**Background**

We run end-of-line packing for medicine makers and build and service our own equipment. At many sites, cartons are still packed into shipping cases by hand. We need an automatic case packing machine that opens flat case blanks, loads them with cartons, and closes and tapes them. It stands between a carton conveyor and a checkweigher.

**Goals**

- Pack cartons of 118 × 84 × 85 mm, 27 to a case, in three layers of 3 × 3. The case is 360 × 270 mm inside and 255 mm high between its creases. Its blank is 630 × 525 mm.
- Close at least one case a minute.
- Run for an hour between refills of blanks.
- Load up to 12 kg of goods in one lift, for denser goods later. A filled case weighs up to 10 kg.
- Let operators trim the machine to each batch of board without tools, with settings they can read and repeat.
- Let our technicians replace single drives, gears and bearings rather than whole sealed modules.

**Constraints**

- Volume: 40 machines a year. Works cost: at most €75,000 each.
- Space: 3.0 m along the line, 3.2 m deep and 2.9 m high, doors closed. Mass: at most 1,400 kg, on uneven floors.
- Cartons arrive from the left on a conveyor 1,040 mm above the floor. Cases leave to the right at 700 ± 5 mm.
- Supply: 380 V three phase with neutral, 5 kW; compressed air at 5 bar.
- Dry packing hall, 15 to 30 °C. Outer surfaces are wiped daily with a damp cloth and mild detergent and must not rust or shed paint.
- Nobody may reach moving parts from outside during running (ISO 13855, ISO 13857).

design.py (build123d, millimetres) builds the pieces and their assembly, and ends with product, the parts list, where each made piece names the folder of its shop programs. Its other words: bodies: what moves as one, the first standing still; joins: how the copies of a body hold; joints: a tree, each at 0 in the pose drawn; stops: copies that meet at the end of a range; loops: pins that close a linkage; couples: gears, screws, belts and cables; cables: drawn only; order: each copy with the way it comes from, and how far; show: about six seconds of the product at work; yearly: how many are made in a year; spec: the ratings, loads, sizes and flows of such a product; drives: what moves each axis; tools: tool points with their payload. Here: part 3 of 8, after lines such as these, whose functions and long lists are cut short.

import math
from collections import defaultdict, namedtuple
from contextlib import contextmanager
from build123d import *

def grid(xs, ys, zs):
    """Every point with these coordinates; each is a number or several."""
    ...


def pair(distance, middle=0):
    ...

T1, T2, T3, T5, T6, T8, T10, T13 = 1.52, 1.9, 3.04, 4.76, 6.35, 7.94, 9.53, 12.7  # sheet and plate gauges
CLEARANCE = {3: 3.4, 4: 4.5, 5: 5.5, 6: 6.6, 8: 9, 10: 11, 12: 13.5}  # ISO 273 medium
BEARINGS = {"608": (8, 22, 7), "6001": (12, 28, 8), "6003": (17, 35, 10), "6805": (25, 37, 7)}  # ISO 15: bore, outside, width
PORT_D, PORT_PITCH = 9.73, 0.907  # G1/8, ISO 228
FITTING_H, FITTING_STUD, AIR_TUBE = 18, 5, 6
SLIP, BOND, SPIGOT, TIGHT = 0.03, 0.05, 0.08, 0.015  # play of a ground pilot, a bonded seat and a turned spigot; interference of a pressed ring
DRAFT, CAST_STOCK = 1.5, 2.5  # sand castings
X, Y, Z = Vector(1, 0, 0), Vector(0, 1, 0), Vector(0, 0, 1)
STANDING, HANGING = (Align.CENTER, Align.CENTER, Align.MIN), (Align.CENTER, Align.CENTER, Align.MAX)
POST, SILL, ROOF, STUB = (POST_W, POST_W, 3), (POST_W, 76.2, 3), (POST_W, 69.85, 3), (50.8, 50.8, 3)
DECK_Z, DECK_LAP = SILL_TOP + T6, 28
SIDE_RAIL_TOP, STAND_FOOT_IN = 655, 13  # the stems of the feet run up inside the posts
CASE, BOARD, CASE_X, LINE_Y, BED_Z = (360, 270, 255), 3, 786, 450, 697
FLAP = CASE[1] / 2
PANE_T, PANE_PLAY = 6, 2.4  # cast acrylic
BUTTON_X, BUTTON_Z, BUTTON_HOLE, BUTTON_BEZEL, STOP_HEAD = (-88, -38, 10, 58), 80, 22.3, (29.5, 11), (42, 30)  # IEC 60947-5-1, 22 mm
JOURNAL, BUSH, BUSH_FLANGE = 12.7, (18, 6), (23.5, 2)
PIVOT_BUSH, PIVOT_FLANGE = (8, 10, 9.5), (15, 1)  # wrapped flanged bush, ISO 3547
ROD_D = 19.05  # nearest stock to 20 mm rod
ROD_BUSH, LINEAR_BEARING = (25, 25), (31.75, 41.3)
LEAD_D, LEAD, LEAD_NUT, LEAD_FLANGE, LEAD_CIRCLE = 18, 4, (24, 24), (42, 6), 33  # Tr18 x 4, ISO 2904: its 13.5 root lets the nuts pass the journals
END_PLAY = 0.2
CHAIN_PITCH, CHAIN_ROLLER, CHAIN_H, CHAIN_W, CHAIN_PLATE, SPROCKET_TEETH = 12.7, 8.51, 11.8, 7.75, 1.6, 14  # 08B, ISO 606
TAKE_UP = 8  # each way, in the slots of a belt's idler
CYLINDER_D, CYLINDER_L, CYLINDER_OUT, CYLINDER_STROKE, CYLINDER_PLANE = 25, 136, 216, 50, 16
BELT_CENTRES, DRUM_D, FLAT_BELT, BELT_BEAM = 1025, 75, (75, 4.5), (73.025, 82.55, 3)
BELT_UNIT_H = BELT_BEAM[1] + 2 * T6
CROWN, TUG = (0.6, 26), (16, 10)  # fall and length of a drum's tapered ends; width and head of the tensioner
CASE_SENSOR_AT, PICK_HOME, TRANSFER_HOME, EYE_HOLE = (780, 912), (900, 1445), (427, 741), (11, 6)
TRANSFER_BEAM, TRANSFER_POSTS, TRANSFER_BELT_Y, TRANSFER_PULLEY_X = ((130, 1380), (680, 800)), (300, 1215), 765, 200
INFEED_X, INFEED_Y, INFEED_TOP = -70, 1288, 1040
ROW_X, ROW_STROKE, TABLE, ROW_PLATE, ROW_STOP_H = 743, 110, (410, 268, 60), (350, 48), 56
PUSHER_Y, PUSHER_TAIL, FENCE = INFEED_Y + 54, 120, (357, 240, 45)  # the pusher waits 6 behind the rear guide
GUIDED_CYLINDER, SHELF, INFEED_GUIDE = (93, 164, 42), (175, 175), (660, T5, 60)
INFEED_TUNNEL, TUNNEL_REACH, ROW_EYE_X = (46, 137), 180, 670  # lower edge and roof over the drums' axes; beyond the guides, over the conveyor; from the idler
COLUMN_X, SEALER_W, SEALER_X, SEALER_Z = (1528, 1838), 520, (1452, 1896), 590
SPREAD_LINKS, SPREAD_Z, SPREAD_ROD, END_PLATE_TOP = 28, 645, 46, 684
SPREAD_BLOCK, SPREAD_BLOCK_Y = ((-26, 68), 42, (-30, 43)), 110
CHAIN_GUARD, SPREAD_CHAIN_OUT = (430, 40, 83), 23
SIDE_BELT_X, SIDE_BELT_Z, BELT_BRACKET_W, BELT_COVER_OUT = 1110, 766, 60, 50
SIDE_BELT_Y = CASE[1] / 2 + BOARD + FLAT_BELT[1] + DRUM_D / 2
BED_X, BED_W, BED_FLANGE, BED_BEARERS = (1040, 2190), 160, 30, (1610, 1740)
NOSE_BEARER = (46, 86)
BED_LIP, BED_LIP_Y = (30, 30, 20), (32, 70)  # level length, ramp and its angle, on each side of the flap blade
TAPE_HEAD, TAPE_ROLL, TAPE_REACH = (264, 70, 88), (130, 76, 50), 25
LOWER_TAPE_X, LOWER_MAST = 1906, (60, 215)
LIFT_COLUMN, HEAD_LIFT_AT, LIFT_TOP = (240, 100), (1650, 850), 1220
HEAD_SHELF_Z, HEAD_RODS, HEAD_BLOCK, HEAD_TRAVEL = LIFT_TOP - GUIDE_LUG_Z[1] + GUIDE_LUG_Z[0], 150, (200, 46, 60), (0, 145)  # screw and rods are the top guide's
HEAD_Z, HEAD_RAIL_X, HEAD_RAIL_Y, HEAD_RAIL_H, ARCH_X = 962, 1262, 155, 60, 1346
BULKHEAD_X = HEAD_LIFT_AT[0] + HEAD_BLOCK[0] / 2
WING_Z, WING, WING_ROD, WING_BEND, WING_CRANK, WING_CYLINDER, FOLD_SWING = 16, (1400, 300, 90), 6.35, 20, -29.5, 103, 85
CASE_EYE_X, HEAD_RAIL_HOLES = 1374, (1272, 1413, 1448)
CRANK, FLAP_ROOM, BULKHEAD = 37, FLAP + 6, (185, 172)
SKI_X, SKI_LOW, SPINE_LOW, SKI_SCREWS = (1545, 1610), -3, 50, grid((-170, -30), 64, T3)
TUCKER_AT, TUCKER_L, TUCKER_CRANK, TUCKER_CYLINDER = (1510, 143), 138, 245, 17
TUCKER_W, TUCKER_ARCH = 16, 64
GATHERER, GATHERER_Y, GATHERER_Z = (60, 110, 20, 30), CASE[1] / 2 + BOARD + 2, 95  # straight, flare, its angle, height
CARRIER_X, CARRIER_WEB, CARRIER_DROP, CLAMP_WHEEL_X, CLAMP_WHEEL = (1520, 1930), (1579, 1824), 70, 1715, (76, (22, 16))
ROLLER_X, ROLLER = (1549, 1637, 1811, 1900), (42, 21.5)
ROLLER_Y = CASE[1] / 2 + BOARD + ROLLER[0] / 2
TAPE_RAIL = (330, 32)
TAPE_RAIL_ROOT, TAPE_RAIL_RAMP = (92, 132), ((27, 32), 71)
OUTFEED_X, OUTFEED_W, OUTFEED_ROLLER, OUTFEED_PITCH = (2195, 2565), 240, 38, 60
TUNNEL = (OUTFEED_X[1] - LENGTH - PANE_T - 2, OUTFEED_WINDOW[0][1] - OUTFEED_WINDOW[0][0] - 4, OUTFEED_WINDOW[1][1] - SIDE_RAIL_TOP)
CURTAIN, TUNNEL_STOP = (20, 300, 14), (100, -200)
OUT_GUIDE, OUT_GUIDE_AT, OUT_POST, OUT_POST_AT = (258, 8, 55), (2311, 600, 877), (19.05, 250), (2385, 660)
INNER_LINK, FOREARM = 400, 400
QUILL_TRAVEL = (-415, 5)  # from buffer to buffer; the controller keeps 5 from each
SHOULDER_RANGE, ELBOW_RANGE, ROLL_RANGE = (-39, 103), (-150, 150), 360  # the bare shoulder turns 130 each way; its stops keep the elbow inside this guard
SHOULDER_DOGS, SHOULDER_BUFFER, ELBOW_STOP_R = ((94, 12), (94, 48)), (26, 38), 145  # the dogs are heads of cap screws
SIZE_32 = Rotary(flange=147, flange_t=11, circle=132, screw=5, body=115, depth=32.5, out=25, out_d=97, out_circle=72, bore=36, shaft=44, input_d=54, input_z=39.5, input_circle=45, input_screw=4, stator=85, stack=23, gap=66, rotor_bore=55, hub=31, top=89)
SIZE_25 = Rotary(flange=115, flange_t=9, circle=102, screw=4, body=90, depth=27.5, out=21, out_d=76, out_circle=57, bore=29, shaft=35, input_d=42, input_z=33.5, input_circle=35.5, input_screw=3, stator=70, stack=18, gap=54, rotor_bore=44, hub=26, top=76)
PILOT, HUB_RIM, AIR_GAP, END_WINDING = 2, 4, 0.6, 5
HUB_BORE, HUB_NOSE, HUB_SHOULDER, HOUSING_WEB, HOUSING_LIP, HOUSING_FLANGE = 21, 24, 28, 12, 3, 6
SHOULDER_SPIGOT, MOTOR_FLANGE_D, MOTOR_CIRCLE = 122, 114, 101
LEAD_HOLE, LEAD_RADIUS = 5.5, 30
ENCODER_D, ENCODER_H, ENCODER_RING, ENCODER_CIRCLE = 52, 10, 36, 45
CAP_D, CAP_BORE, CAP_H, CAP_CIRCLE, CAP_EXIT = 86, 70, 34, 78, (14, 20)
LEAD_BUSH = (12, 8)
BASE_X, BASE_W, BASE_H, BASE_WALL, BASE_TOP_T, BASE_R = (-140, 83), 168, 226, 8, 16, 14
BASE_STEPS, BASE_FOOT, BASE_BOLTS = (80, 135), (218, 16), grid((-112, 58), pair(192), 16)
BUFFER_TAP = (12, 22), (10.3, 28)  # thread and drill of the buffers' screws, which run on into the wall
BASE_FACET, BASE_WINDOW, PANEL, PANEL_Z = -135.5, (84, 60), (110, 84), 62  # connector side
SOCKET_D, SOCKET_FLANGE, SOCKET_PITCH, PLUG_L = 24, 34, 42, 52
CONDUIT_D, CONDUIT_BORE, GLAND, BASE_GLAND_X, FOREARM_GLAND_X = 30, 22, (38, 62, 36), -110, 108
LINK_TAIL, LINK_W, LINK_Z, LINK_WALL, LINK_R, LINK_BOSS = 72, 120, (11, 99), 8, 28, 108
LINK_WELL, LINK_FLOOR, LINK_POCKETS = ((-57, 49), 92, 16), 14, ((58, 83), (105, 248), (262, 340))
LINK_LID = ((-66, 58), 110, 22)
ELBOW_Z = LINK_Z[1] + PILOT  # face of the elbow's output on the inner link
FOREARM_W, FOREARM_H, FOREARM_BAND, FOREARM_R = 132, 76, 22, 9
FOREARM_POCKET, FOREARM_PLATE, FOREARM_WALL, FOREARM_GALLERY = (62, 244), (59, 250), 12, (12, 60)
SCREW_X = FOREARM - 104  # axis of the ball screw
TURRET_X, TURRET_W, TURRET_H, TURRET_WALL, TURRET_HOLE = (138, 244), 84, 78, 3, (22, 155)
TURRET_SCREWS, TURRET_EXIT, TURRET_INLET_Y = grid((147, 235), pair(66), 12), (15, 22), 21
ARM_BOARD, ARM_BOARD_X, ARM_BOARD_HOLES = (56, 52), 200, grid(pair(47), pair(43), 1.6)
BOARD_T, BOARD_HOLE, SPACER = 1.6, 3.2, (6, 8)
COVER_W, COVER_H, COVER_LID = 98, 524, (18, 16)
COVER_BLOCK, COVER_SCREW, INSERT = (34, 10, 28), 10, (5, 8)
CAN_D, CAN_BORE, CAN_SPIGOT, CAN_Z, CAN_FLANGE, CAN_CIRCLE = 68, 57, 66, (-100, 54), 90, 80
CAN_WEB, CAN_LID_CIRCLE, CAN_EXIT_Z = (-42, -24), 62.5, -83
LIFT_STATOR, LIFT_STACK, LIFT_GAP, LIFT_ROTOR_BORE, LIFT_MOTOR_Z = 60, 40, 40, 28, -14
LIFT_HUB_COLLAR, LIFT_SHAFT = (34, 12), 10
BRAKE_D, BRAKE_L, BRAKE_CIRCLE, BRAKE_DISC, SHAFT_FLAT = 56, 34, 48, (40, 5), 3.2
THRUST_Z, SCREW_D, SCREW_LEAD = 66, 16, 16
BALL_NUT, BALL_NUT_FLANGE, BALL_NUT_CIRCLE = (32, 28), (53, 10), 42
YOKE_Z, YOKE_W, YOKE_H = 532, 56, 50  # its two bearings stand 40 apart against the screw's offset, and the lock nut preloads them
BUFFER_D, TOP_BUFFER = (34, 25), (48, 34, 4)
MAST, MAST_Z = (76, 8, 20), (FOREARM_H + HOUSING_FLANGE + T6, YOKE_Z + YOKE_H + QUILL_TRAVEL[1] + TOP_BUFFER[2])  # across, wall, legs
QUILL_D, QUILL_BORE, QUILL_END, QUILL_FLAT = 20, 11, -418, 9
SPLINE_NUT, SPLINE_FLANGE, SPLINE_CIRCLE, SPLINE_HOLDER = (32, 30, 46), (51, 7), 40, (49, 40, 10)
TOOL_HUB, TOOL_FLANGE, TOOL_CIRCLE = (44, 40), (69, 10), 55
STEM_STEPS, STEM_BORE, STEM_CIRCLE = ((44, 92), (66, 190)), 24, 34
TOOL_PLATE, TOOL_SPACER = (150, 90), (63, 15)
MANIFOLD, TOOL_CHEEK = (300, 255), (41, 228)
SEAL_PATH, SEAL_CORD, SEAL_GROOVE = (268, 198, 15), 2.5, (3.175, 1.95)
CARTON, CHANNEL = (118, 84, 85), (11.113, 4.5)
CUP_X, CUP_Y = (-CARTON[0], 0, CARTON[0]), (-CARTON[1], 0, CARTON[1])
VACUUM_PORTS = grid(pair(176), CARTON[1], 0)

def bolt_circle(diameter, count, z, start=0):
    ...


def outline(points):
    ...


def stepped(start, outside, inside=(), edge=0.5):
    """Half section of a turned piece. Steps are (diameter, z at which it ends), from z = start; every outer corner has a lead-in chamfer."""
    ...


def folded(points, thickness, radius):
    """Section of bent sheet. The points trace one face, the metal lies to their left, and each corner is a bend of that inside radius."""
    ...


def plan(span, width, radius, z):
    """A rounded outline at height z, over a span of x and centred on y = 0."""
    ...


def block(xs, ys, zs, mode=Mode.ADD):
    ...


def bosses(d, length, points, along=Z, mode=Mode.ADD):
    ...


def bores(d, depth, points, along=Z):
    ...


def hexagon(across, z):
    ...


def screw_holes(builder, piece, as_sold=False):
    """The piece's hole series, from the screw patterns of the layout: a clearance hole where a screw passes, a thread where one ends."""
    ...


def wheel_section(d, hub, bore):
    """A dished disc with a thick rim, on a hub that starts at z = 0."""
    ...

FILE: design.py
def make_collating_table():
    with BuildPart() as table:
        top = DRUM_D / 2 + FLAT_BELT[1]
        extrude(Plane.YZ * folded([(top - TABLE[2], 0), (top, 0), (top, TABLE[1])], T5, 6), amount=TABLE[0], dir=X)
        screw_holes(table, "Collating table")
    return table.part


def make_front_infeed_guide():
    with BuildPart() as guide:
        block((-36, INFEED_GUIDE[0] - 36), (-18, DRUM_D / 2 + INFEED_GUIDE[2]), (0, INFEED_GUIDE[1]))
        fillet(guide.edges().filter_by(Axis.Z), 6)
        block((-36, 12 + TAKE_UP), pair(TUG[0] + 2), (0, INFEED_GUIDE[1]), Mode.SUBTRACT)
        screw_holes(guide, "Front infeed guide")
    return guide.part


def make_rear_infeed_guide():
    with BuildPart() as guide:
        block((-36, INFEED_GUIDE[0] - 36), (17, DRUM_D / 2 + INFEED_GUIDE[2]), (-INFEED_GUIDE[1], 0))
        fillet(guide.edges().filter_by(Axis.Z), 6)
        screw_holes(guide, "Rear infeed guide")
    return guide.part


def make_row_stop():
    """Stops the row on the belt, and fences the layer on three sides; the pusher closes it up and holds it until the cups have it."""
    (wide, side, high), front = FENCE, PUSHER_Y - ROW_STROKE - len(CUP_Y) * CARTON[1] - INFEED_Y - BELT_UNIT_H / 2 - 2
    with BuildPart() as stop:
        extrude(folded([(0, 0), (0, front), (-wide, front), (-wide, front + side)], T5, 5), amount=ROW_STOP_H, dir=Z)
        block((-wide - T5, T5), (front - T5, -BELT_UNIT_H - 30), (high, ROW_STOP_H), Mode.SUBTRACT)  # under the tool's blades
        block((0, T5), (-BELT_UNIT_H - 12, 0), (0, 12), Mode.SUBTRACT)  # clear of the belt
        bores(11, T5, [(0, -BELT_UNIT_H / 2, 28)], X)
        screw_holes(stop, "Row stop")
    return stop.part


def make_row_cylinder():
    with BuildPart() as body:
        wide, long, high = GUIDED_CYLINDER
        block(pair(wide), (0, long), (0, high))
        bores(12.1, long - 4, grid((-32, 0, 32), 0, high / 2), Y)
        bores(AIR_TUBE + 0.2, 10, grid(0, (15, long - 15), high), -Z)
        screw_holes(body, "Row cylinder")
    return body.part


def make_row_cylinder_yoke():
    with BuildPart() as yoke:
        wide, long, high = GUIDED_CYLINDER
        block(pair(wide), (-12, 0), (3, high - 3))
        bosses(12, long - 5, grid((-32, 0, 32), 0, high / 2), Y)
        screw_holes(yoke, "Row cylinder yoke", as_sold=True)
    return yoke.part


def make_row_pusher():
    """Its tail holds back the queue while the row is pushed across."""
    heel = T5 - ROW_PLATE[0] / 2
    with BuildPart() as plate:
        extrude(Plane.XZ * folded([(heel, -PUSHER_TAIL), (heel, 0), (ROW_PLATE[0] / 2, 0)], T5, 6), amount=ROW_PLATE[1] / 2, both=True)
        screw_holes(plate, "Row pusher")
    return plate.part


def make_infeed_tunnel():
    """Closes the lane between the guides and runs on over the conveyor, so that no hand reaches the row pusher."""
    (low, roof), rear, front = INFEED_TUNNEL, -INFEED_GUIDE[1], BELT_UNIT_H + INFEED_GUIDE[1]
    with BuildPart() as tunnel:
        extrude(Plane.YZ.offset(-36 - TUNNEL_REACH) * folded([(low, front), (roof, front), (roof, rear), (low, rear)], T3, 4), amount=INFEED_GUIDE[0] + TUNNEL_REACH, dir=X)
        block((0, ROW_EYE_X + 24), (roof, roof + T3), pair(56, BELT_UNIT_H / 2))
        bores(EYE_HOLE[0], T3, [(ROW_EYE_X, roof, BELT_UNIT_H / 2 + EYE_HOLE[1])], Y)
        screw_holes(tunnel, "Infeed tunnel")
    return tunnel.part


def make_carton_layer():
    with BuildPart() as layer:
        Box(len(CUP_X) * CARTON[0] - 4, len(CUP_Y) * CARTON[1] - 4, CARTON[2] - 2, align=STANDING)
        with Locations(*grid(CUP_X, CUP_Y, 0)):
            Box(CARTON[0] - 1, CARTON[1] - 1, CARTON[2], align=STANDING)
    return layer.part


# ---- Sealer base and side belts
def make_sealer_column():
    with BuildPart() as shell:
        half = (COLUMN_X[1] - COLUMN_X[0]) / 2
        extrude(folded([(-half, 0), (-half, -SEALER_W / 2), (half, -SEALER_W / 2), (half, 0)], T3, 4), amount=SEALER_Z - DECK_Z)
    return shell.part


def make_sealer_table():
    with BuildPart() as plate:
        Box(SEALER_X[1] - SEALER_X[0], SEALER_W, T8, align=STANDING)
        screw_holes(plate, "Sealer table")
    return plate.part


def make_spread_end_plate():
    with BuildPart() as plate:
        Box(SEALER_X[1] - SEALER_X[0], T13, END_PLATE_TOP - SEALER_Z - T8, align=STANDING)
        bores(BUSH[0], T13, grid(pair(SPREAD_LINKS * CHAIN_PITCH), -T13 / 2, SPREAD_Z - SEALER_Z - T8), Y)
        screw_holes(plate, "Spread end plate")
    return plate.part


def make_spread_rod():
    with BuildPart() as rod:
        Cylinder(ROD_D / 2, SEALER_W - 2 * T13)
        screw_holes(rod, "Spread rod")
    return rod.part


def make_spread_block():
    with BuildPart() as slide:
        along, thick, high = SPREAD_BLOCK
        block(along, pair(thick), high)
        bores(LEAD_NUT[0], thick, [(0, -thick / 2, 0)], Y)
        bores(LINEAR_BEARING[0], thick, [(SPREAD_ROD, -thick / 2, 0)], Y)
        screw_holes(slide, "Spread block")
    return slide.part

def make_belt_bracket():
    with BuildPart() as bracket:
        low, out = SPREAD_Z + SPREAD_BLOCK[2][1] - SIDE_BELT_Z, 2 - BELT_COVER_OUT
        extrude(Plane.YZ * folded([(12, 0), (out, 0), (out, low), (SIDE_BELT_Y - SPREAD_BLOCK_Y + SPREAD_BLOCK[1] / 2 - 2, low)], T5, 6), amount=BELT_BRACKET_W / 2, both=True)
        screw_holes(bracket, "Belt bracket")
    return bracket.part


def make_chain_guard():
    with BuildPart() as guard:
        long, deep, high = CHAIN_GUARD
        extrude(Plane.YZ * folded([(T13, T2), (-deep, T2), (-deep, T2 - high)], T2, 2), amount=long / 2, both=True)
        bores(JOURNAL + 2, T2, [(SPREAD_LINKS * CHAIN_PITCH / 2, -deep, SPREAD_Z - END_PLATE_TOP)], Y)
        screw_holes(guard, "Chain guard")
    return guard.part


def belt_cover(side):
    top = BELT_UNIT_H + T1
    extrude(Plane.YZ * folded([(DRUM_D / 2, top), (-BELT_COVER_OUT, top), (-BELT_COVER_OUT, 0)], T1, 2), amount=(BELT_CENTRES + DRUM_D) / 2 + 3, both=True)
    block([side * (BELT_CENTRES / 2 + x) for x in (-12 - TAKE_UP, DRUM_D)], pair(TUG[0] + 2), (BELT_UNIT_H, top), Mode.SUBTRACT)


def make_near_belt_cover():
    with BuildPart() as cover:
        belt_cover(-1)
        screw_holes(cover, "Near belt cover")
    return cover.part


def make_far_belt_cover():
    with BuildPart() as cover:
        belt_cover(1)
        screw_holes(cover, "Far belt cover")
    return cover.part


def make_bed_bearer():
    with BuildPart() as plate:
        Box(T13, BED_W - 2 * T3, BED_Z - T3 - SEALER_Z - T8, align=STANDING)
        chamfer(plate.edges().filter_by(Axis.X).group_by(Axis.Z)[-1], 5)
        screw_holes(plate, "Bed bearer")
    return plate.part


def make_nose_bearer():
    """Carries the bed's nose from the transfer post."""
    half, post = BED_W / 2 - T3, sum(TRANSFER_BEAM[1]) / 2 - STUB[1] / 2 - LINE_Y
    with BuildPart() as plate:
        block(pair(2 * half), (-NOSE_BEARER[1], 0), pair(T13))
        chamfer(plate.edges().filter_by(Axis.Z).group_by(Axis.Y)[-1], 5)
        block((0, post), [-drop for drop in NOSE_BEARER], pair(T13))
        screw_holes(plate, "Nose bearer")
    return plate.part


def make_case_bed():
    with BuildPart() as bed:
        half, window = BED_W / 2, LOWER_TAPE_X - BED_X[0]
        extrude(Plane.YZ * folded([(half, -BED_FLANGE), (half, 0), (-half, 0), (-half, -BED_FLANGE)], T3, 4), amount=BED_X[1] - BED_X[0], dir=X)
        level, ramp, angle = BED_LIP
        lip = Plane.XZ * folded([(0, 0), (-level, 0), Vector(-level, 0) + Vector(polar(ramp, 180 + angle))], T3, 4)
        for side in (-1, 1):
            extrude(Pos(0, side * BED_LIP_Y[0], 0) * lip, amount=BED_LIP_Y[1] - BED_LIP_Y[0], dir=Y * side)
        block((window - 2, window + TAPE_HEAD[0] + 2), pair(TAPE_HEAD[1] + 4), (-T3, 0), Mode.SUBTRACT)
        screw_holes(bed, "Case bed")
    return bed.part


def make_tape_head(mast, across, name):
    """Two side plates on mounting bars; one runs up into a mast, from which the roll's drum stands out. The case passes at z = 0."""
    long, wide, high = TAPE_HEAD
    side = [(0, high + 28), (0, 3), (long, 3), (long, high), (0.6 * long, high + 8), (0.55 * long, high + 24), (50, high + 28)]
    with BuildPart() as head:
        for y, more in ((-wide / 2, [(mast[0] + 16, mast[1] + 8), (mast[0] - 16, mast[1]), (0, high + 40)]), (wide / 2 - T2, [])):
            extrude(Pos(0, y, 0) * (Plane.XZ * outline(side + more)), amount=T2, dir=Y)
        bosses(14, across, grid(pair(long - 50, long / 2), -across / 2, 20), Y)
        bosses(TAPE_ROLL[1] + SLIP, (wide + TAPE_ROLL[2]) / 2, [(mast[0], 1 - wide / 2, mast[1])], Y)
        bosses(9, wide + 5, [(x, -wide / 2 - 2.5, z) for x, z in ((24, 72), (46, 56), (130, 46), (236, 66))], Y)  # pivots of the linkage
        screw_holes(head, name, as_sold=True)
    return head.part


def make_tape_rollers():
    """Applying and buffing rollers with the bevelled blade between them, standing out into the case's way; their sprung arms are drawn as one slide."""
    middle, wide, low = TAPE_HEAD[0] / 2 - 20, TAPE_HEAD[1] - 2 * T2 - END_PLAY, -TAPE_REACH
    with BuildPart() as rollers:
        bosses(40, TAPE_ROLL[2] + 4, grid(pair(134, middle), -TAPE_ROLL[2] / 2 - 2, low + 20), Y)
        block(pair(134, middle), pair(wide), (low + 28, low + 38))
        extrude(Plane.XZ * outline([(middle, low + 4), (middle + 2, low + 10), (middle + 2, low + 29), (middle, low + 29)]), amount=TAPE_ROLL[2] / 2 + 4, both=True)
    return rollers.part


def make_tape_roll():
    with BuildPart() as roll:
        Cylinder(TAPE_ROLL[0] / 2, TAPE_ROLL[2])
        Hole(TAPE_ROLL[1] / 2)
    return roll.part


# ---- Sealing head and its lift
def make_lift_column():
    with BuildPart() as shell:
        half, (front, back) = LIFT_COLUMN[0] / 2, pair(LIFT_COLUMN[1], 10)
        extrude(folded([(half, front), (half, back), (-half, back), (-half, front)], T3, 4), amount=LIFT_TOP + T10 - DECK_Z)
        screw_holes(shell, "Lift column")
    return shell.part


def column_plate():
    block(pair(LIFT_COLUMN[0] - 2 * T3), pair(LIFT_COLUMN[1] - T3, 10 - T3 / 2), (0, T10))
    Hole(BUSH[0] / 2)


def make_column_shelf():
    with BuildPart() as plate:
        column_plate()
        fillet(plate.edges().filter_by(Axis.Z).group_by(Axis.Y)[-1], 4)
        bores(ROD_D + SLIP, T10, grid(pair(HEAD_RODS), 0, 0))
    return plate.part


def make_column_top():
    with BuildPart() as plate:
        column_plate()
        fillet(plate.edges().filter_by(Axis.Z).group_by(Axis.Y)[-1], 4)
        screw_holes(plate, "Column top")
    return plate.part


def make_head_lift_block():
    with BuildPart() as slide:
        Box(*HEAD_BLOCK, align=STANDING)
        Hole(LEAD_NUT[0] / 2)
        bores(ROD_BUSH[0], HEAD_BLOCK[2], grid(pair(HEAD_RODS), 0, 0))
        screw_holes(slide, "Head lift block")
    return slide.part


def make_head_arm():
    with BuildPart() as arm:
        near, far, high = HEAD_RAIL_Y + T13, HEAD_LIFT_AT[1] - LINE_Y + HEAD_BLOCK[1] / 2, HEAD_BLOCK[2]
        extrude(outline([(near, -42), (near + 70, -42), (near + 130, 0), (far, 0), (far, high), (near + 90, high), (near + 40, 0), (near, 0)]), amount=T13)
        screw_holes(arm, "Head arm")
    return arm.part


def make_head_bulkhead():
    with BuildPart() as plate:
        side, far, high, (out, top) = HEAD_RAIL_Y + T13, HEAD_LIFT_AT[1] - LINE_Y + HEAD_BLOCK[1] / 2, HEAD_BLOCK[2], BULKHEAD
        with BuildSketch(mode=Mode.PRIVATE) as window:  # in which the long flaps swing down
            with GridLocations(CASE[1] + 2 * BOARD, 0, 2, 1):
                Circle(FLAP_ROOM)
            Rectangle(2 * FLAP_ROOM, 4 * FLAP_ROOM, mode=Mode.INTERSECT)
            Rectangle(FLAP, 2 * HEAD_RAIL_H)
        extrude(outline([(-out, 0), (-side, 0), (-side, -HEAD_RAIL_H), (side, -HEAD_RAIL_H), (side, 0), (far, 0), (far, high), (out - 20, top), (20 - out, top), (-out, top - 20)]), amount=T13)
        extrude(Pos(0, BED_Z + CASE[2] - HEAD_Z) * window.sketch, amount=T13, mode=Mode.SUBTRACT)
        bores(BUSH[0], T13, grid(pair(2 * HEAD_RAIL_Y), WING_Z, 0))
        screw_holes(plate, "Head bulkhead")
    return plate.part


def make_head_arch():
    with BuildPart() as plate:
        foot, out, clear = HEAD_RAIL_Y + T13, HEAD_RAIL_Y + 40, CASE[1] / 2 + 6
        horn = Vector(HEAD_RAIL_Y, WING_Z) + Vector(polar(CRANK, WING_CRANK)) + Vector(polar(CYLINDER_OUT, WING_CYLINDER))
        half = [(GATHERER_Y + T3, FLAP), (GATHERER_Y + T3, 60), (clear, 40), (clear, 0), (foot, 0), (foot, -HEAD_RAIL_H - 10), (out, -HEAD_RAIL_H - 10), (out, 40), (horn.X + 14, horn.Y + 12), (horn.X - 14, horn.Y + 12), (horn.X - 40, FLAP + 36)]
        extrude(outline(half + [(-y, z) for y, z in half[::-1]]), amount=T13, dir=Z)
        bores(BUSH[0], T13, grid(pair(2 * HEAD_RAIL_Y), WING_Z, 0))
        bores(6, T13, grid(pair(2 * horn.X), horn.Y, 0))
        screw_holes(plate, "Head arch")
    return plate.part


def make_head_rail():
    with BuildPart() as rail:
        block((HEAD_RAIL_X - BULKHEAD_X, 0), pair(T13), (-HEAD_RAIL_H, 0))
        block((ARCH_X - 13 - BULKHEAD_X, ARCH_X - BULKHEAD_X), pair(T13), (-8, 0), Mode.SUBTRACT)  # for the wing's crank
        for d, x in ((8, CLAMP_WHEEL_X), (EYE_HOLE[0], CASE_EYE_X)):
            bores(d, T13, [(x - BULKHEAD_X, -T13 / 2, -HEAD_RAIL_H / 2)], Y)
        bores(CLEARANCE[6], T13, grid([x - BULKHEAD_X for x in HEAD_RAIL_HOLES], -T13 / 2, pair(HEAD_RAIL_H - 20, -HEAD_RAIL_H / 2)), Y)
        screw_holes(rail, "Head rail")
    return rail.part


def carrier_angle(side):
    """An angle on the outside of a head rail, its web full height only where it is clamped; x is measured from the clamp wheel."""
    section = folded([(-T5, -7), (-T5, -CARRIER_DROP), (24, -CARRIER_DROP)], T5, 5)
    start, end = (x - CLAMP_WHEEL_X for x in CARRIER_X)
    extrude(Plane((start, 0, 0), x_dir=Y * -side, z_dir=X * -side) * section, amount=end - start, dir=X)
    for span in zip((start, end), (x - CLAMP_WHEEL_X for x in CARRIER_WEB)):
        block(span, pair(4 * T5), (26 - CARRIER_DROP, 0), Mode.SUBTRACT)
    bores(CLEARANCE[8], 4 * T5, [(0, -2 * T5, -HEAD_RAIL_H / 2)], Y)
    bores(6, T5, grid([x - CLAMP_WHEEL_X for x in ROLLER_X], side * (ROLLER_Y - HEAD_RAIL_Y - T13), -CARRIER_DROP))


def make_near_roller_carrier():
    with BuildPart() as angle:
        carrier_angle(-1)
        screw_holes(angle, "Near roller carrier")
    return angle.part


def make_far_roller_carrier():
    with BuildPart() as angle:
        carrier_angle(1)
        screw_holes(angle, "Far roller carrier")
    return angle.part


def make_clamp_wheel():
    with BuildPart() as wheel:
        revolve(wheel_section(*CLAMP_WHEEL, 0))
        Cylinder(4, 16, align=HANGING)
    return wheel.part


def make_pressure_roller():
    with BuildPart() as roller:
        revolve(stepped(END_PLAY, [ROLLER], [(8.1, 15.8), (14, ROLLER[1])], 1))
    return roller.part


def make_wing_shaft():
    with BuildPart() as shaft:
        Cylinder(JOURNAL / 2, BULKHEAD_X + T13 - ARCH_X + 10, align=STANDING)
        bores(6.5, JOURNAL, [(0, -JOURNAL / 2, x - ARCH_X + 10) for x in (WING[0], WING[0] + WING[1])], Y)
    return shaft.part


def make_wing_bow():
    with BuildPart() as bow:
        _, long, high = WING
        with BuildLine(Plane.XZ) as path:
            FilletPolyline((0, -JOURNAL / 4), (0, high), (long, high), (long, -JOURNAL / 4), radius=WING_BEND)
        with BuildSketch(Plane.XY.offset(-JOURNAL / 4)):
            Circle(WING_ROD / 2)
        sweep(path=path.line)
    return bow.part


def make_wing_crank():
    with BuildPart() as crank:
        extrude(plan((-14, CRANK + 10), 26, 8, 0), amount=T10)
        Hole((JOURNAL + SLIP) / 2)
        bores(6, T10, [(CRANK, 0, 0)])
        screw_holes(crank, "Wing crank")
    return crank.part


def make_head_spine():
    with BuildPart() as plate:
        pivot = Vector(TUCKER_AT[0] - BULKHEAD_X, TUCKER_AT[1])
        horn = pivot + Vector(polar(CRANK, TUCKER_CRANK)) + Vector(polar(CYLINDER_OUT, TUCKER_CYLINDER))
        nose = [(pivot.X - 16, pivot.Y - 14), (SKI_X[0] - BULKHEAD_X, SPINE_LOW), (0, SPINE_LOW)]  # tips the leading flap, and lets the trailing one swing past
        extrude(outline([*nose, (0, horn.Y + 6), (horn.X - 14, horn.Y + 14), (horn.X - 40, 120), (pivot.X + 55, 100), (pivot.X + 16, pivot.Y + 14), (pivot.X - 16, pivot.Y + 14)]), amount=T10, dir=-Z)
        bores(6, T10, [pivot, horn], -Z)
        bores(CLEARANCE[8], PIVOT_FLANGE[1], [pivot], -Z)  # seat of the pivot screw's shoulder
        screw_holes(plate, "Head spine")
    return plate.part


def make_flap_ski():
    with BuildPart() as ski:
        nose, heel = (x - BULKHEAD_X for x in SKI_X)  # holds the short flaps down from between the long ones
        extrude(outline([(nose, SPINE_LOW + 26), (nose, SPINE_LOW), (heel, SKI_LOW), (-1, SKI_LOW), (-1, SPINE_LOW + 26)]), amount=T3, dir=Z)
        fillet(ski.edges().filter_by(Axis.Z), 8)
        screw_holes(ski, "Flap ski")
    return ski.part


def make_flap_tucker():
    """A hook: it arches over the trailing flap's top edge, and its nose strikes the flap's back some 80 above the crease.
    The side belts halt for it as the case's end clears the photocell."""
    with BuildPart() as tucker:
        with BuildSketch():
            SlotArc(Edge.make_three_point_arc((0, 0), (-TUCKER_L / 2, TUCKER_ARCH), (-TUCKER_L, 0)), TUCKER_W)
            Circle(13)
            add(plan((-10, CRANK + 10), 20, 10, 0), rotation=TUCKER_CRANK)
        extrude(amount=T10)
        Hole(PIVOT_BUSH[1] / 2)
        bores(6, T10, [(*polar(CRANK, TUCKER_CRANK), 0)])
    return tucker.part


def make_flap_gatherer():
    """Leads a long flap that leans outward past the wing's cylinder and into the arch."""
    straight, flare, angle, high = GATHERER
    with BuildPart() as strip:
        extrude(folded([Vector(-straight, 0) + Vector(polar(flare, 180 - angle)), (-straight, 0), (T13 + 4, 0)], T3, 4), amount=high / 2, both=True)
        screw_holes(strip, "Flap gatherer")
    return strip.part


def make_tape_rail():
    with BuildPart() as rail:
        (long, high), (under, over), (nose, heel) = TAPE_RAIL, TAPE_RAIL_ROOT, TAPE_RAIL_RAMP  # the ramp closes the long flaps ahead of the tape
        side = [(0, over), (0, under), (nose[0], under), nose, (heel, -high / 2), (long, -high / 2), (long, high / 2), (heel + 20, high / 2), (nose[0] + 22, over)]
        extrude(Plane.XZ * outline(side), amount=T13 / 2, both=True)
        screw_holes(rail, "Tape rail")
    return rail.part


# ---- Outfeed
def make_outfeed_cheek():
    """A channel from the rollers to the tunnel's wall, which closes the tunnel from below."""
    high, wide = BED_Z - SIDE_RAIL_TOP - 5, (TUNNEL[1] - OUTFEED_W) / 2
    with BuildPart() as channel:
        extrude(Plane.YZ * folded([(0, high), (0, 0), (wide, 0), (wide, high)], T5, 5), amount=(OUTFEED_X[1] - OUTFEED_X[0]) / 2, both=True)
        screw_holes(channel, "Outfeed cheek")
    return channel.part


def make_outfeed_roller():
    with BuildPart() as tube:
        revolve(stepped(4 - OUTFEED_W / 2, [(OUTFEED_ROLLER, OUTFEED_W / 2 - 4)], [(12.1, OUTFEED_W / 2 - 4)], 1))
    return tube.part


def make_outfeed_spindle():
    with BuildPart() as spindle:
        revolve(stepped(-OUTFEED_W / 2, [(17, 3.8 - OUTFEED_W / 2), (12, OUTFEED_W / 2 - 3.8), (17, OUTFEED_W / 2)], edge=0))
        screw_holes(spindle, "Outfeed spindle", as_sold=True)
    return spindle.part


def make_outfeed_post():
    with BuildPart() as bar:
        Box(OUT_POST[0], *OUT_POST, align=STANDING)
        rod = OUT_GUIDE_AT[2] - SIDE_RAIL_TOP - T5
        bores(JOURNAL + 0.1, OUT_POST[0], [(0, -OUT_POST[0] / 2, rod)], Y)
        bores(6, OUT_POST[1] - rod, [(0, 0, rod)])
        screw_holes(bar, "Outfeed post")
    return bar.part


def make_outfeed_rod():
    with BuildPart() as rod:
        Cylinder(JOURNAL / 2, 110, align=STANDING)
        screw_holes(rod, "Outfeed rod")
    return rod.part


def make_star_knob():
    with BuildPart() as knob:
        revolve(stepped(0, [(6, 30), (14, 42), (32, 54)]))
        bores(10, 12, bolt_circle(36, 6, 42))
    return knob.part


def make_outfeed_guide():
    with BuildPart() as guide:
        extrude(plan(pair(OUT_GUIDE[0]), OUT_GUIDE[2], 6, 0), amount=OUT_GUIDE[1])
        screw_holes(guide, "Outfeed guide")
    return guide.part


def make_outfeed_tunnel():
    long, wide, high = TUNNEL
    with BuildPart() as hood:
        extrude(Plane.YZ * folded([(-wide / 2, 6), (-wide / 2, high), (wide / 2, high), (wide / 2, 6)], PANE_T, 10), amount=long / 2, both=True)
        bores(BUTTON_HOLE, PANE_T, [(*TUNNEL_STOP, high)])
        screw_holes(hood, "Outfeed tunnel")
    return hood.part


def make_light_curtain():
    with BuildPart() as bar:
        Box(*CURTAIN, align=HANGING)
        block(pair(8), pair(CURTAIN[1] - 10), (-CURTAIN[2], 1 - CURTAIN[2]), Mode.SUBTRACT)  # window
        screw_holes(bar, "Light curtain", as_sold=True)
    return bar.part


# ---- Rotary joints of the arm: one set of pieces in two sizes
def make_reducer(size, name):
    with BuildPart() as case:
        revolve(stepped(PILOT + 1 - size.out, [(size.body, -size.flange_t), (size.flange, 0), (size.body - SLIP, size.depth)], [(size.out_d + 0.9, -2), (size.shaft + 0.9, size.depth)]))
        screw_holes(case, name)
    return case.part


def make_reducer_output(size, name):
    with BuildPart() as disc:
        revolve(stepped(-size.out, [(size.out_d - SLIP, -2.3)], [(size.shaft + 0.9, -2.3)]))
        screw_holes(disc, name, as_sold=True)
    return disc.part


def make_wave_generator(size, name):
    with BuildPart() as shaft:
        revolve(stepped(1 - size.out, [(size.shaft, size.depth + 0.4), (size.input_d - SLIP, size.input_z)], [(size.bore, size.input_z)], 0.3))
        screw_holes(shaft, name, as_sold=True)
    return shaft.part


def make_stator(outside, gap, stack):
    with BuildPart() as stator:
        revolve(stepped(-END_WINDING, [(outside - 5, 0), (outside, stack), (outside - 5, stack + END_WINDING)], [(gap + 1, 0), (gap, stack), (gap + 1, stack + END_WINDING)], 0))
    return stator.part


def make_rotor(gap, bore, stack):
    with BuildPart() as rotor:
        Cylinder(gap / 2 - AIR_GAP, stack, align=STANDING)
        Hole(bore / 2)
    return rotor.part


def hub_section(size):
    face, nose = size.input_z, size.top + ENCODER_H + 2
    outside = [(size.input_d + 5, face + HUB_RIM), (size.rotor_bore - BOND, face + size.hub), (HUB_SHOULDER, size.top - HOUSING_LIP - BEARINGS["6805"][2]), (BEARINGS["6805"][0] + TIGHT, size.top), (HUB_NOSE, nose)]
    return stepped(face - PILOT, outside, [(size.input_d, face), (HUB_BORE, nose)])


def motor_room(size):
    """Inside of a motor housing: stator seat, room for the windings, bearing seat and lip."""
    seat = BEARINGS["6805"][1]
    return [(size.stator + BOND, size.input_z + HUB_RIM + size.stack), (size.stator - 3, size.top - HOUSING_WEB), (seat - TIGHT, size.top - HOUSING_LIP), (seat - 4, size.top)]


def make_shoulder_rotor_hub():
    with BuildPart() as hub:
        revolve(hub_section(SIZE_32))
        screw_holes(hub, "Shoulder rotor hub")
    return hub.part


def make_joint_rotor_hub():
    with BuildPart() as hub:
        revolve(hub_section(SIZE_25))
        screw_holes(hub, "Joint rotor hub")
    return hub.part


def make_shoulder_motor_housing():
    size = SIZE_32
    with BuildPart() as housing:
        revolve(stepped(0, [(size.flange, HOUSING_FLANGE), (SHOULDER_SPIGOT - 0.2, size.depth + 8), (size.stator + 12, size.top)], [(size.body, size.depth + 1.5), *motor_room(size)]))
        bores(LEAD_HOLE, HOUSING_WEB, [(-LEAD_RADIUS, 0, size.top)], -Z)
        screw_holes(housing, "Shoulder motor housing")
    return housing.part


def make_joint_motor_housing():
    size = SIZE_25
    with BuildPart() as housing:
        revolve(stepped(size.depth + 3.5, [(size.body - SPIGOT, size.top - HOUSING_FLANGE), (MOTOR_FLANGE_D - 0.4, size.top)], motor_room(size)))
        bores(LEAD_HOLE, HOUSING_WEB, [(-LEAD_RADIUS, 0, size.top)], -Z)
        screw_holes(housing, "Joint motor housing")
    return housing.part


def make_encoder_cap():
    with BuildPart() as cap:
        revolve(stepped(0, [(CAP_D, CAP_H)], [(CAP_BORE, CAP_H - 4), (0, CAP_H)], 1))
        bores(CAP_EXIT[0], CAP_D / 2, [(0, 0, CAP_EXIT[1])], -X)
        screw_holes(cap, "Encoder cap")
    return cap.part


def make_roll_encoder_cap():
    with BuildPart() as cap:
        revolve(stepped(0, [(CAP_D, CAP_H)], [(CAP_BORE, CAP_H - 4), (QUILL_D + 3, CAP_H)], 1))
        bores(CAP_EXIT[0], CAP_D / 2, [(0, 0, CAP_EXIT[1])], -X)
        screw_holes(cap, "Roll encoder cap")
    return cap.part


def make_encoder_reader():
    with BuildPart() as reader:
        Cylinder(ENCODER_D / 2, ENCODER_H, align=STANDING)
        Hole(ENCODER_RING / 2 + 0.4)
        screw_holes(reader, "Encoder reader")
    return reader.part


def make_encoder_ring(shaft):
    with BuildPart() as ring:
        revolve(stepped(2, [(ENCODER_RING, ENCODER_H)], [(shaft + BOND, ENCODER_H)], 0))
    return ring.part


# ---- Base, inner link and forearm: the body and cores of each casting, then the piece as machined
def base_casting():
    foot_w, foot_t = BASE_FOOT
    lean = math.tan(math.radians(1))
    with BuildPart() as casting:
        extrude(plan((BASE_X[0] - 1, BASE_X[1] + 1), foot_w, BASE_R, -CAST_STOCK), amount=foot_t + CAST_STOCK, taper=DRAFT)
        for k, (low, high) in enumerate(zip((foot_t, *BASE_STEPS), (*BASE_STEPS, BASE_H + CAST_STOCK))):
            inset = (low - foot_t) * lean + 0.6 * k
            extrude(plan((BASE_X[0] + inset, BASE_X[1] - inset), BASE_W - 2 * inset, BASE_R - inset, low), amount=high - low, taper=1)
    return casting.part


def base_cores():
    return [pocket(plan((BASE_X[0] + BASE_WALL + 4, BASE_X[1] - BASE_WALL), BASE_W - 2 * BASE_WALL, BASE_R - 3, -CAST_STOCK), BASE_H - BASE_TOP_T + CAST_STOCK, 1)]


def shoulder_buffer_places():
    """On the base's top, where the inner link's dogs arrive at the ends of the range."""
    places = []
    for (x, y), end, side in zip(SHOULDER_DOGS, SHOULDER_RANGE, (-1, 1)):
        radius = math.hypot(x, y)
        places.append((*polar(radius, end + math.degrees(math.atan2(y, x)) + side * stop_angle(radius, 12, SHOULDER_BUFFER)), BASE_H))
    return places


def make_arm_base():
    with BuildPart() as base:
        add(base_casting())
        add(base_cores(), mode=Mode.SUBTRACT)
        split(bisect_by=Plane.XY)
        split(bisect_by=Plane.XY.offset(BASE_H), keep=Keep.BOTTOM)
        split(bisect_by=Plane.YZ.offset(BASE_FACET))
        bores(SHOULDER_SPIGOT, BASE_TOP_T + 1, [(0, 0, BASE_H)], -Z)
        bores(CONDUIT_BORE, BASE_TOP_T + 5, [(BASE_GLAND_X, 0, BASE_H)], -Z)
        with BuildSketch(Plane.YZ.offset(BASE_FACET)):
            with Locations((0, PANEL_Z)):
                RectangleRounded(*BASE_WINDOW, 10)
        extrude(amount=2 * BASE_WALL, mode=Mode.SUBTRACT)
        for d, depth in BUFFER_TAP:
            bores(d, depth, shoulder_buffer_places(), -Z)
        screw_holes(base, "Arm base")
    return base.part


def make_connector_panel():
    with BuildPart() as panel:
        extrude(plan(pair(PANEL[1]), PANEL[0], 6, 0), amount=T3)
        bores(SOCKET_D + 0.5, T3, grid(0, pair(SOCKET_PITCH), 0))
        screw_holes(panel, "Connector panel")
    return panel.part


def make_arm_socket():
    with BuildPart() as socket:
        revolve(stepped(-14, [(SOCKET_D, 0), (23, 16)], edge=0))
        extrude(plan(pair(SOCKET_FLANGE), SOCKET_FLANGE, 3, 0), amount=3)
        screw_holes(socket, "Arm socket")
    return socket.part


def make_arm_plug():
    with BuildPart() as plug:
        revolve(stepped(0, [(28, 18), (24, PLUG_L / 2)], [(23, 11), (0, PLUG_L / 2)]))
    return plug.part


def make_conduit_gland():
    across, length, high = GLAND
    with BuildPart() as gland:
        extrude(plan(pair(across), length, 12, 0), amount=6)
        Cylinder(across / 2 - 1, high, align=STANDING)
        Hole(CONDUIT_BORE / 2)
        bores(CONDUIT_D + 1, high / 2, [(0, 0, high)], -Z)
        screw_holes(gland, "Conduit gland")
    return gland.part


def link_outline(start, inset, z):
    """Plan of the inner link from x = start: square with round corners there, and round about the elbow."""
    half = LINK_W / 2 - inset
    with BuildSketch(Plane.XY.offset(z), mode=Mode.PRIVATE) as section:
        with BuildLine():
            Polyline((INNER_LINK, half), (start, half), (start, -half), (INNER_LINK, -half))
            ThreePointArc((INNER_LINK, -half), (INNER_LINK + half, 0), (INNER_LINK, half))
        make_face()
        fillet(section.vertices().group_by(Axis.X)[0], 5 if inset else LINK_R)
    return section.sketch


def pocket(mouth, depth, draft=DRAFT):
    """The room of a drafted pocket with a filleted floor; a negative depth goes down."""
    room = Solid.extrude_taper(mouth.face() if depth > 0 else -mouth.face(), Z * depth, draft)
    return room.fillet(4, room.edges().group_by(Axis.Z)[-1 if depth > 0 else 0])


def link_casting():
    parting, top = LINK_Z[0] - CAST_STOCK, LINK_Z[1] + CAST_STOCK
    pad = SIZE_25.out_d / 2 + 6
    with BuildPart() as casting:
        extrude(link_outline(-LINK_TAIL, 0, parting), amount=top - parting, taper=1)
        fillet(casting.edges().group_by(Axis.Z)[-1], 7)
        with Locations((0, 0, parting)):
            Cone(LINK_BOSS / 2 - 0.5, LINK_BOSS / 2, LINK_Z[0] + PILOT, align=HANGING)
        with Locations((INNER_LINK, 0, top)):
            Cone(pad + 2, pad + 1.5, 2 * PILOT, align=STANDING)
        add(pocket(plan(*LINK_WELL, top), LINK_FLOOR + 2 - top), mode=Mode.SUBTRACT)
    return casting.part


def link_cores():
    parting, wide = LINK_Z[0] - CAST_STOCK, LINK_W - 2 * LINK_WALL
    elbow = pocket(plan(pair(wide, INNER_LINK), wide, wide, parting), ELBOW_Z - LINK_FLOOR - 2 - parting)
    return [elbow, *(pocket(plan(span, wide, 12, parting), LINK_Z[1] - 6 - parting) for span in LINK_POCKETS)]


def make_inner_link():
    span, across = (-2 * LINK_TAIL, INNER_LINK + LINK_W), pair(2 * LINK_W)
    with BuildPart() as link:
        add(link_casting())
        add(link_cores(), mode=Mode.SUBTRACT)
        for z, way, x, boss in ((LINK_Z[0], -Z, 0, LINK_BOSS - 4), (LINK_Z[1], Z, INNER_LINK, SIZE_25.out_d + 12)):  # both faces, round their bosses
            with BuildSketch(Plane.XY.offset(z)):
                add(plan(span, across[1] - across[0], 1, 0))
                with Locations((x, 0)):
                    Circle(boss / 2, mode=Mode.SUBTRACT)
            extrude(amount=2 * LINK_Z[0], dir=way, mode=Mode.SUBTRACT)
        split(bisect_by=Plane.XY.offset(-PILOT))
        split(bisect_by=Plane.XY.offset(ELBOW_Z + PILOT), keep=Keep.BOTTOM)
        bores(SIZE_32.out_d, PILOT, [(0, 0, 0)], -Z)
        bores(SIZE_25.out_d, PILOT, [(INNER_LINK, 0, ELBOW_Z)])
        bores(SIZE_32.out_circle + 10, 6, [(0, 0, LINK_FLOOR)])  # seats of the screw heads
        bores(SIZE_25.out_circle + 10, 6, [(INNER_LINK, 0, ELBOW_Z - LINK_FLOOR)], -Z)
        screw_holes(link, "Inner link")
    return link.part


def make_link_lid():
    with BuildPart() as lid:
        extrude(plan(*LINK_LID, 0), amount=T3)
        screw_holes(lid, "Link lid")
    return lid.part


def make_link_belly_plate():
    with BuildPart() as plate:
        extrude(link_outline(LINK_POCKETS[0][0] - 5, 0.5, 0), amount=T1)
        screw_holes(plate, "Link belly plate")
    return plate.part


def make_stop_buffer(size, name):
    with BuildPart() as buffer:
        revolve(stepped(0, [size]))
        screw_holes(buffer, name)
    return buffer.part


def forearm_casting():
    half = FOREARM_W / 2
    with BuildPart() as casting:
        extrude(plan((-half, FOREARM + half), FOREARM_W, half, -CAST_STOCK), amount=FOREARM_BAND + CAST_STOCK, taper=1)
        extrude(plan((1.5 - half, FOREARM + half - 1.5), FOREARM_W - 3, half, FOREARM_BAND), amount=FOREARM_H + CAST_STOCK - FOREARM_BAND, taper=DRAFT)
        fillet(casting.edges().group_by(Axis.Z)[-1], FOREARM_R)
    return casting.part


def forearm_cores():
    """One core: a gallery from end to end, the opening under the turret, and the three seats."""
    half, (floor, roof) = FOREARM_W / 2 - FOREARM_WALL, FOREARM_GALLERY
    with BuildPart() as core:
        extrude(plan((-half, FOREARM + half), 2 * half, half, floor), amount=roof - floor)
        fillet(core.edges().filter_by(Plane.XY), 4)
        add(pocket(plan(FOREARM_POCKET, FOREARM_W - 26, 14, -CAST_STOCK), FOREARM_H - 8 + CAST_STOCK))
        for x, bore in ((0, SIZE_25.body), (SCREW_X, CAN_SPIGOT), (FOREARM, SIZE_25.body)):
            bosses(bore - 2 * CAST_STOCK, FOREARM_H + 2 * CAST_STOCK, [(x, 0, -CAST_STOCK)])
    return [core.part.solid()]


def make_forearm():
    with BuildPart() as arm:
        add(forearm_casting())
        add(forearm_cores(), mode=Mode.SUBTRACT)
        split(bisect_by=Plane.XY)
        split(bisect_by=Plane.XY.offset(FOREARM_H), keep=Keep.BOTTOM)
        bores(SIZE_25.body, FOREARM_H, grid((0, FOREARM), 0, 0))
        bores(MOTOR_FLANGE_D, HOUSING_FLANGE, grid((0, FOREARM), 0, FOREARM_H), -Z)
        bores(CAN_SPIGOT, FOREARM_H, [(SCREW_X, 0, 0)])
        bores(CONDUIT_BORE, FOREARM_H, grid((FOREARM_GLAND_X, TURRET_HOLE[1]), 0, 0))
        screw_holes(arm, "Forearm")
    return arm.part


def make_forearm_belly_plate():
    with BuildPart() as plate:
        extrude(plan(FOREARM_PLATE, FOREARM_W - 1, 6, 0), amount=T1)
        bores(CAP_EXIT[0], T1, [(ARM_BOARD_X, 0, 0)])
        screw_holes(plate, "Forearm belly plate")
    return plate.part


def make_lead_bush():
    """Its gripping ribs are drawn as a plain shank."""
    bore, length = LEAD_BUSH
    with BuildPart() as bush:
        revolve(stepped(-length, [(CAP_EXIT[0] + SLIP, 0), (CAP_EXIT[0] + 3, 1.5)], [(bore, 1.5)], 0.3))
    return bush.part


# ---- Quill drive
def make_quill_motor_can():
    _, seat, width = BEARINGS["608"]
    with BuildPart() as can:
        revolve(stepped(CAN_Z[0], [(CAN_D, -HOUSING_FLANGE), (CAN_FLANGE, 0), (CAN_SPIGOT - SPIGOT, CAN_Z[1])],
                        [(CAN_BORE, CAN_WEB[0]), (seat - 4, CAN_WEB[1] - width), (seat - TIGHT, CAN_WEB[1]), (LIFT_STATOR - 3, LIFT_MOTOR_Z), (LIFT_STATOR + BOND, CAN_Z[1])]))
        bores(CAP_EXIT[0], CAN_D, [(0, 0, CAN_EXIT_Z)], -X)
        screw_holes(can, "Quill motor can")
    return can.part


def make_can_lid():
    with BuildPart() as lid:
        Cylinder(CAN_D / 2 + 1, T6, align=HANGING)
        screw_holes(lid, "Can lid")
    return lid.part


def make_thrust_housing():
    seat, top = BEARINGS["6001"][1], FOREARM_H + HOUSING_FLANGE
    with BuildPart() as housing:
        revolve(stepped(THRUST_Z - 4, [(CAN_SPIGOT - SPIGOT, FOREARM_H), (CAN_FLANGE, top)], [(seat - 4, THRUST_Z), (seat, top)]))
        bores(LEAD_HOLE, top, [(5 - LEAD_RADIUS, 0, 0)])
        screw_holes(housing, "Thrust housing")
    return housing.part

def make_thrust_retainer():
    with BuildPart() as ring:
        Cylinder(CAN_FLANGE / 2, T6, align=STANDING)
        Hole(BEARINGS["6001"][1] / 2 - 2)
        bores(2 * LEAD_HOLE, T6, [(5 - LEAD_RADIUS, 0, 0)])  # its cut edge stays clear of the lead
        screw_holes(ring, "Thrust retainer")
    return ring.part


def make_quill_rotor_hub():
    top = LIFT_STACK + LIFT_HUB_COLLAR[1]
    with BuildPart() as hub:
        revolve(stepped(-2, [(LIFT_ROTOR_BORE - BOND, LIFT_STACK), (LIFT_HUB_COLLAR[0], top)], [(LIFT_SHAFT, top)]))
        screw_holes(hub, "Quill rotor hub")
    return hub.part


def make_ball_screw():
    journal, _, width = BEARINGS["6001"]
    tail = BEARINGS["608"][0]
    with BuildPart() as spindle:
        revolve(stepped(CAN_Z[0] + 2, [(tail, CAN_WEB[1]), (LIFT_SHAFT - SLIP, THRUST_Z - 10), (journal, THRUST_Z + 2 * width), (SCREW_D, MAST_Z[1]), (tail, MAST_Z[1] + T8)], edge=0.3))
        block((SHAFT_FLAT, tail), pair(tail), (CAN_WEB[0] - 1, CAN_Z[0]), Mode.SUBTRACT)  # drives the brake's hub
    return spindle.part


def make_ball_nut():
    with BuildPart() as nut:
        revolve(stepped(-BALL_NUT_FLANGE[1], [(BALL_NUT_FLANGE[0], 0), (BALL_NUT[0] - SLIP, BALL_NUT[1])], [(SCREW_D + 0.1, BALL_NUT[1])]))
        screw_holes(nut, "Ball nut")
    return nut.part


def make_lock_nut(d):
    with BuildPart() as nut:
        Cylinder(d / 2 + 2.4, 1, align=STANDING)
        extrude(hexagon(d + 7, 1), amount=7)
        Hole(d / 2)
    return nut.part


def make_brake_body():
    disc, thick = BRAKE_DISC
    with BuildPart() as brake:
        revolve(stepped(0, [(BRAKE_D, BRAKE_L)], [(15, thick - 0.1), (disc + 1, 2 * thick + 0.1), (15, BRAKE_L)], 0))
        screw_holes(brake, "Brake body")
    return brake.part


def make_brake_disc():
    disc, thick = BRAKE_DISC
    with BuildPart() as rotor:
        revolve(stepped(thick, [(disc, 2 * thick), (14, 3 * thick)], [(BEARINGS["608"][0] + SLIP, 3 * thick)], 0))
        block((SHAFT_FLAT + SLIP, 5), pair(6), (thick, 3 * thick))
    return rotor.part


def make_quill_yoke():
    _, seat, width = BEARINGS["6003"]
    reach = FOREARM - SCREW_X
    with BuildPart() as yoke:
        extrude(plan((-reach - YOKE_W / 2, YOKE_W / 2), YOKE_W, YOKE_W / 2, 0), amount=YOKE_H)
        bores(BALL_NUT[0], YOKE_H, [(-reach, 0, 0)])
        Hole(seat / 2 - 2.5)
        bores(seat - TIGHT, width, grid(0, 0, (0, YOKE_H - width)))
        screw_holes(yoke, "Quill yoke")
    return yoke.part


def make_lower_buffer():
    with BuildPart() as buffer:
        Cylinder(BUFFER_D[0] / 2, YOKE_Z + QUILL_TRAVEL[0] - BALL_NUT_FLANGE[1] - MAST_Z[0], align=STANDING)
        Hole(BUFFER_D[1] / 2)
    return buffer.part


def make_upper_buffer():
    across, bore, high = TOP_BUFFER
    with BuildPart() as buffer:
        Cylinder(across / 2, high, align=HANGING)
        Hole(bore / 2)
    return buffer.part


def mast_outline(across, legs):
    with BuildSketch(mode=Mode.PRIVATE) as section:
        Circle(across / 2)
        Rectangle(across, across, align=(Align.MIN, Align.CENTER))
        split(bisect_by=Plane.YZ.offset(legs), keep=Keep.BOTTOM)
    return section.face()


def mast_section():
    """Extruded channel round the ball screw, open toward the quill, with flutes for two screws of the thrust housing."""
    across, wall, legs = MAST
    with BuildSketch(mode=Mode.PRIVATE) as section:
        add(mast_outline(across, legs))
        add(mast_outline(across - 2 * wall, legs), mode=Mode.SUBTRACT)
        with Locations(*[polar(CAN_CIRCLE / 2, angle) for angle in (135, 225)]):
            Circle(4.5, mode=Mode.SUBTRACT)
    return section.face()


def make_screw_mast():
    """Carries the ball screw's top bearing, which lifts its whirling speed to 9800 rpm; it runs at 3750."""
    with BuildPart() as mast:
        extrude(mast_section(), amount=MAST_Z[1] - MAST_Z[0])
        bores(CAP_EXIT[0], MAST[0], [(0, 0, FOREARM_H + TURRET_EXIT[1] - MAST_Z[0])], -X)
        screw_holes(mast, "Screw mast")
    return mast.part


def make_mast_head():
    with BuildPart() as plate:
        extrude(mast_outline(MAST[0], TOP_BUFFER[0] / 2 + 2), amount=T8)
        Hole(BEARINGS["608"][1] / 2)
        screw_holes(plate, "Mast head")
    return plate.part


def make_quill():
    journal = BEARINGS["6003"][0]
    top = YOKE_Z + YOKE_H
    with BuildPart() as shaft:
        revolve(stepped(QUILL_END, [(QUILL_D - SLIP, YOKE_Z), (journal + 0.01, top), (journal, top + 10)], [(QUILL_BORE, top + 10)]))
        bores(4, YOKE_Z - QUILL_END, grid(0, pair(QUILL_D + 1), QUILL_END))  # ball tracks
        block((QUILL_FLAT, QUILL_D), pair(QUILL_D), (QUILL_END + 6, QUILL_END + TOOL_HUB[1] - 4), Mode.SUBTRACT)
    return shaft.part


def make_spline_nut():
    across, above, below = SPLINE_NUT
    with BuildPart() as nut:
        revolve(stepped(-below, [(across, -SPLINE_FLANGE[1]), (SPLINE_FLANGE[0], 0), (across - SLIP, above)], [(QUILL_D + 0.1, above)]))
        bosses(3.9, above + below - 8, grid(0, pair(QUILL_D + 1), 4 - below))  # rows of balls
        screw_holes(nut, "Spline nut")
    return nut.part


def make_spline_holder():
    across, length, flange = SPLINE_HOLDER
    with BuildPart() as holder:
        revolve(stepped(-length, [(across, -flange), (SIZE_25.out_d + 5, PILOT)], [(SPLINE_NUT[0], 0), (SIZE_25.out_d, PILOT)]))
        screw_holes(holder, "Spline holder")
    return holder.part


# ---- Covers and wiring on the forearm
def cover_section():
    """Half of the quill cover: round about one shaft, with legs that reach the seam."""
    leg = (FOREARM - SCREW_X) / 2 - 0.5
    with BuildSketch(mode=Mode.PRIVATE) as section:
        for half, mode in ((COVER_W / 2, Mode.ADD), (COVER_W / 2 - T1, Mode.SUBTRACT)):
            Circle(half, mode=mode)
            Rectangle(leg, 2 * half, align=(Align.MAX, Align.CENTER), mode=mode)
    return section.sketch


def make_quill_cover_front():
    with BuildPart() as cover:
        extrude(cover_section(), amount=COVER_H)
        screw_holes(cover, "Quill cover front")
    return cover.part


def make_quill_cover_rear():
    with BuildPart() as cover:
        extrude(cover_section(), amount=COVER_H)
        bores(CAP_EXIT[0], COVER_W, [(0, 0, TURRET_EXIT[1])], X)
        screw_holes(cover, "Quill cover rear")
    return cover.part


def make_quill_cover_lid():
    crown, skirt = COVER_LID
    length, gap = FOREARM - SCREW_X + COVER_W, 2 * T1 + 0.1
    with BuildPart() as lid:
        extrude(plan(pair(length), COVER_W, COVER_W, 0), amount=crown)
        fillet(lid.edges().group_by(Axis.Z)[-1], 10)
        extrude(plan(pair(length - gap - 0.6), COVER_W - gap, COVER_W, -skirt), amount=skirt)
        add(pocket(plan(pair(length - 20), COVER_W - 20, COVER_W, -skirt), skirt + crown - 4), mode=Mode.SUBTRACT)
        bores(INSERT[0], COVER_W, grid(pair(2 * COVER_SCREW), -COVER_W / 2, -skirt / 2), Y)
    return lid.part


def make_lid_insert():
    with BuildPart() as insert:
        Cylinder(INSERT[0] / 2, INSERT[1], align=HANGING)
        Hole(2)
    return insert.part


def make_cover_block():
    with BuildPart() as cleat:
        Box(*COVER_BLOCK, align=STANDING)
        screw_holes(cleat, "Cover block")
    return cleat.part


def make_harness_turret():
    wall = TURRET_WALL
    with BuildPart() as turret:
        extrude(plan(TURRET_X, TURRET_W, 12, 0), amount=TURRET_H, taper=DRAFT)
        fillet(turret.edges().group_by(Axis.Z)[-1], 7)
        add(pocket(plan((TURRET_X[0] + wall, TURRET_X[1] - wall), TURRET_W - 2 * wall, 9, 0), TURRET_H - wall), mode=Mode.SUBTRACT)
        for x, y, z in TURRET_SCREWS:  # a well at each corner, over a screw lug
            with Locations((x, y, 0)):
                Cylinder(8, TURRET_H - wall, align=STANDING)
        bores(8.5, TURRET_H, TURRET_SCREWS)
        bores(TURRET_EXIT[0], 3 * wall, [(TURRET_X[1], 0, TURRET_EXIT[1])], -X)
        bores(9.5, 7 * wall, [(TURRET_X[0], TURRET_INLET_Y, TURRET_EXIT[1])], X)
        screw_holes(turret, "Harness turret")
    return turret.part


def make_arm_board():
    with BuildPart() as board:
        Box(*ARM_BOARD, BOARD_T, align=STANDING)
        bores(BOARD_HOLE, BOARD_T, ARM_BOARD_HOLES, -Z)
    return board.part


def make_board_spacer():
    with BuildPart() as spacer:
        Cylinder(SPACER[0] / 2, SPACER[1], align=STANDING)
        Hole(BOARD_HOLE / 2)
    return spacer.part


# ---- Vacuum tool
def make_tool_hub():
    with BuildPart() as hub:
        revolve(stepped(-TOOL_FLANGE[1], [(TOOL_FLANGE[0], 0), TOOL_HUB], [(QUILL_BORE + 3, 0), (QUILL_D, TOOL_HUB[1])]))
        screw_holes(hub, "Tool hub")
    return hub.part


def make_tool_stem():
    with BuildPart() as stem:
        revolve(stepped(0, STEM_STEPS, [(STEM_BORE, STEM_STEPS[-1][1])]))
        screw_holes(stem, "Tool stem")
    return stem.part


def make_tool_plate():
    with BuildPart() as plate:
        extrude(plan(pair(TOOL_PLATE[0]), TOOL_PLATE[1], 6, 0), amount=T10)
        screw_holes(plate, "Tool plate")
    return plate.part


def make_tool_spacer():
    with BuildPart() as spacer:
        revolve(stepped(0, [TOOL_SPACER], [(STEM_BORE - 2, TOOL_SPACER[1])]))
        screw_holes(spacer, "Tool spacer")
    return spacer.part


def make_tool_carrier():
    with BuildPart() as plate:
        extrude(plan(pair(MANIFOLD[0]), TOOL_CHEEK[1] + 18, 4, 0), amount=T6)
        bores(26, T6, VACUUM_PORTS)
        screw_holes(plate, "Tool carrier")
    return plate.part


def make_tool_cheek():
    with BuildPart() as cheek:
        Box(MANIFOLD[0], T10, TOOL_CHEEK[0], align=STANDING)
        screw_holes(cheek, "Tool cheek")
    return cheek.part


def make_manifold_lid():
    with BuildPart() as lid:
        extrude(plan(pair(MANIFOLD[0]), MANIFOLD[1] - 1, 6, 0), amount=T6)
        bores(PORT_D, T6, VACUUM_PORTS)
        screw_holes(lid, "Manifold lid")
    return lid.part


def seal_outline(offset, z):
    long, wide, corner = SEAL_PATH
    return plan(pair(long + 2 * offset), wide + 2 * offset, corner + offset, z)
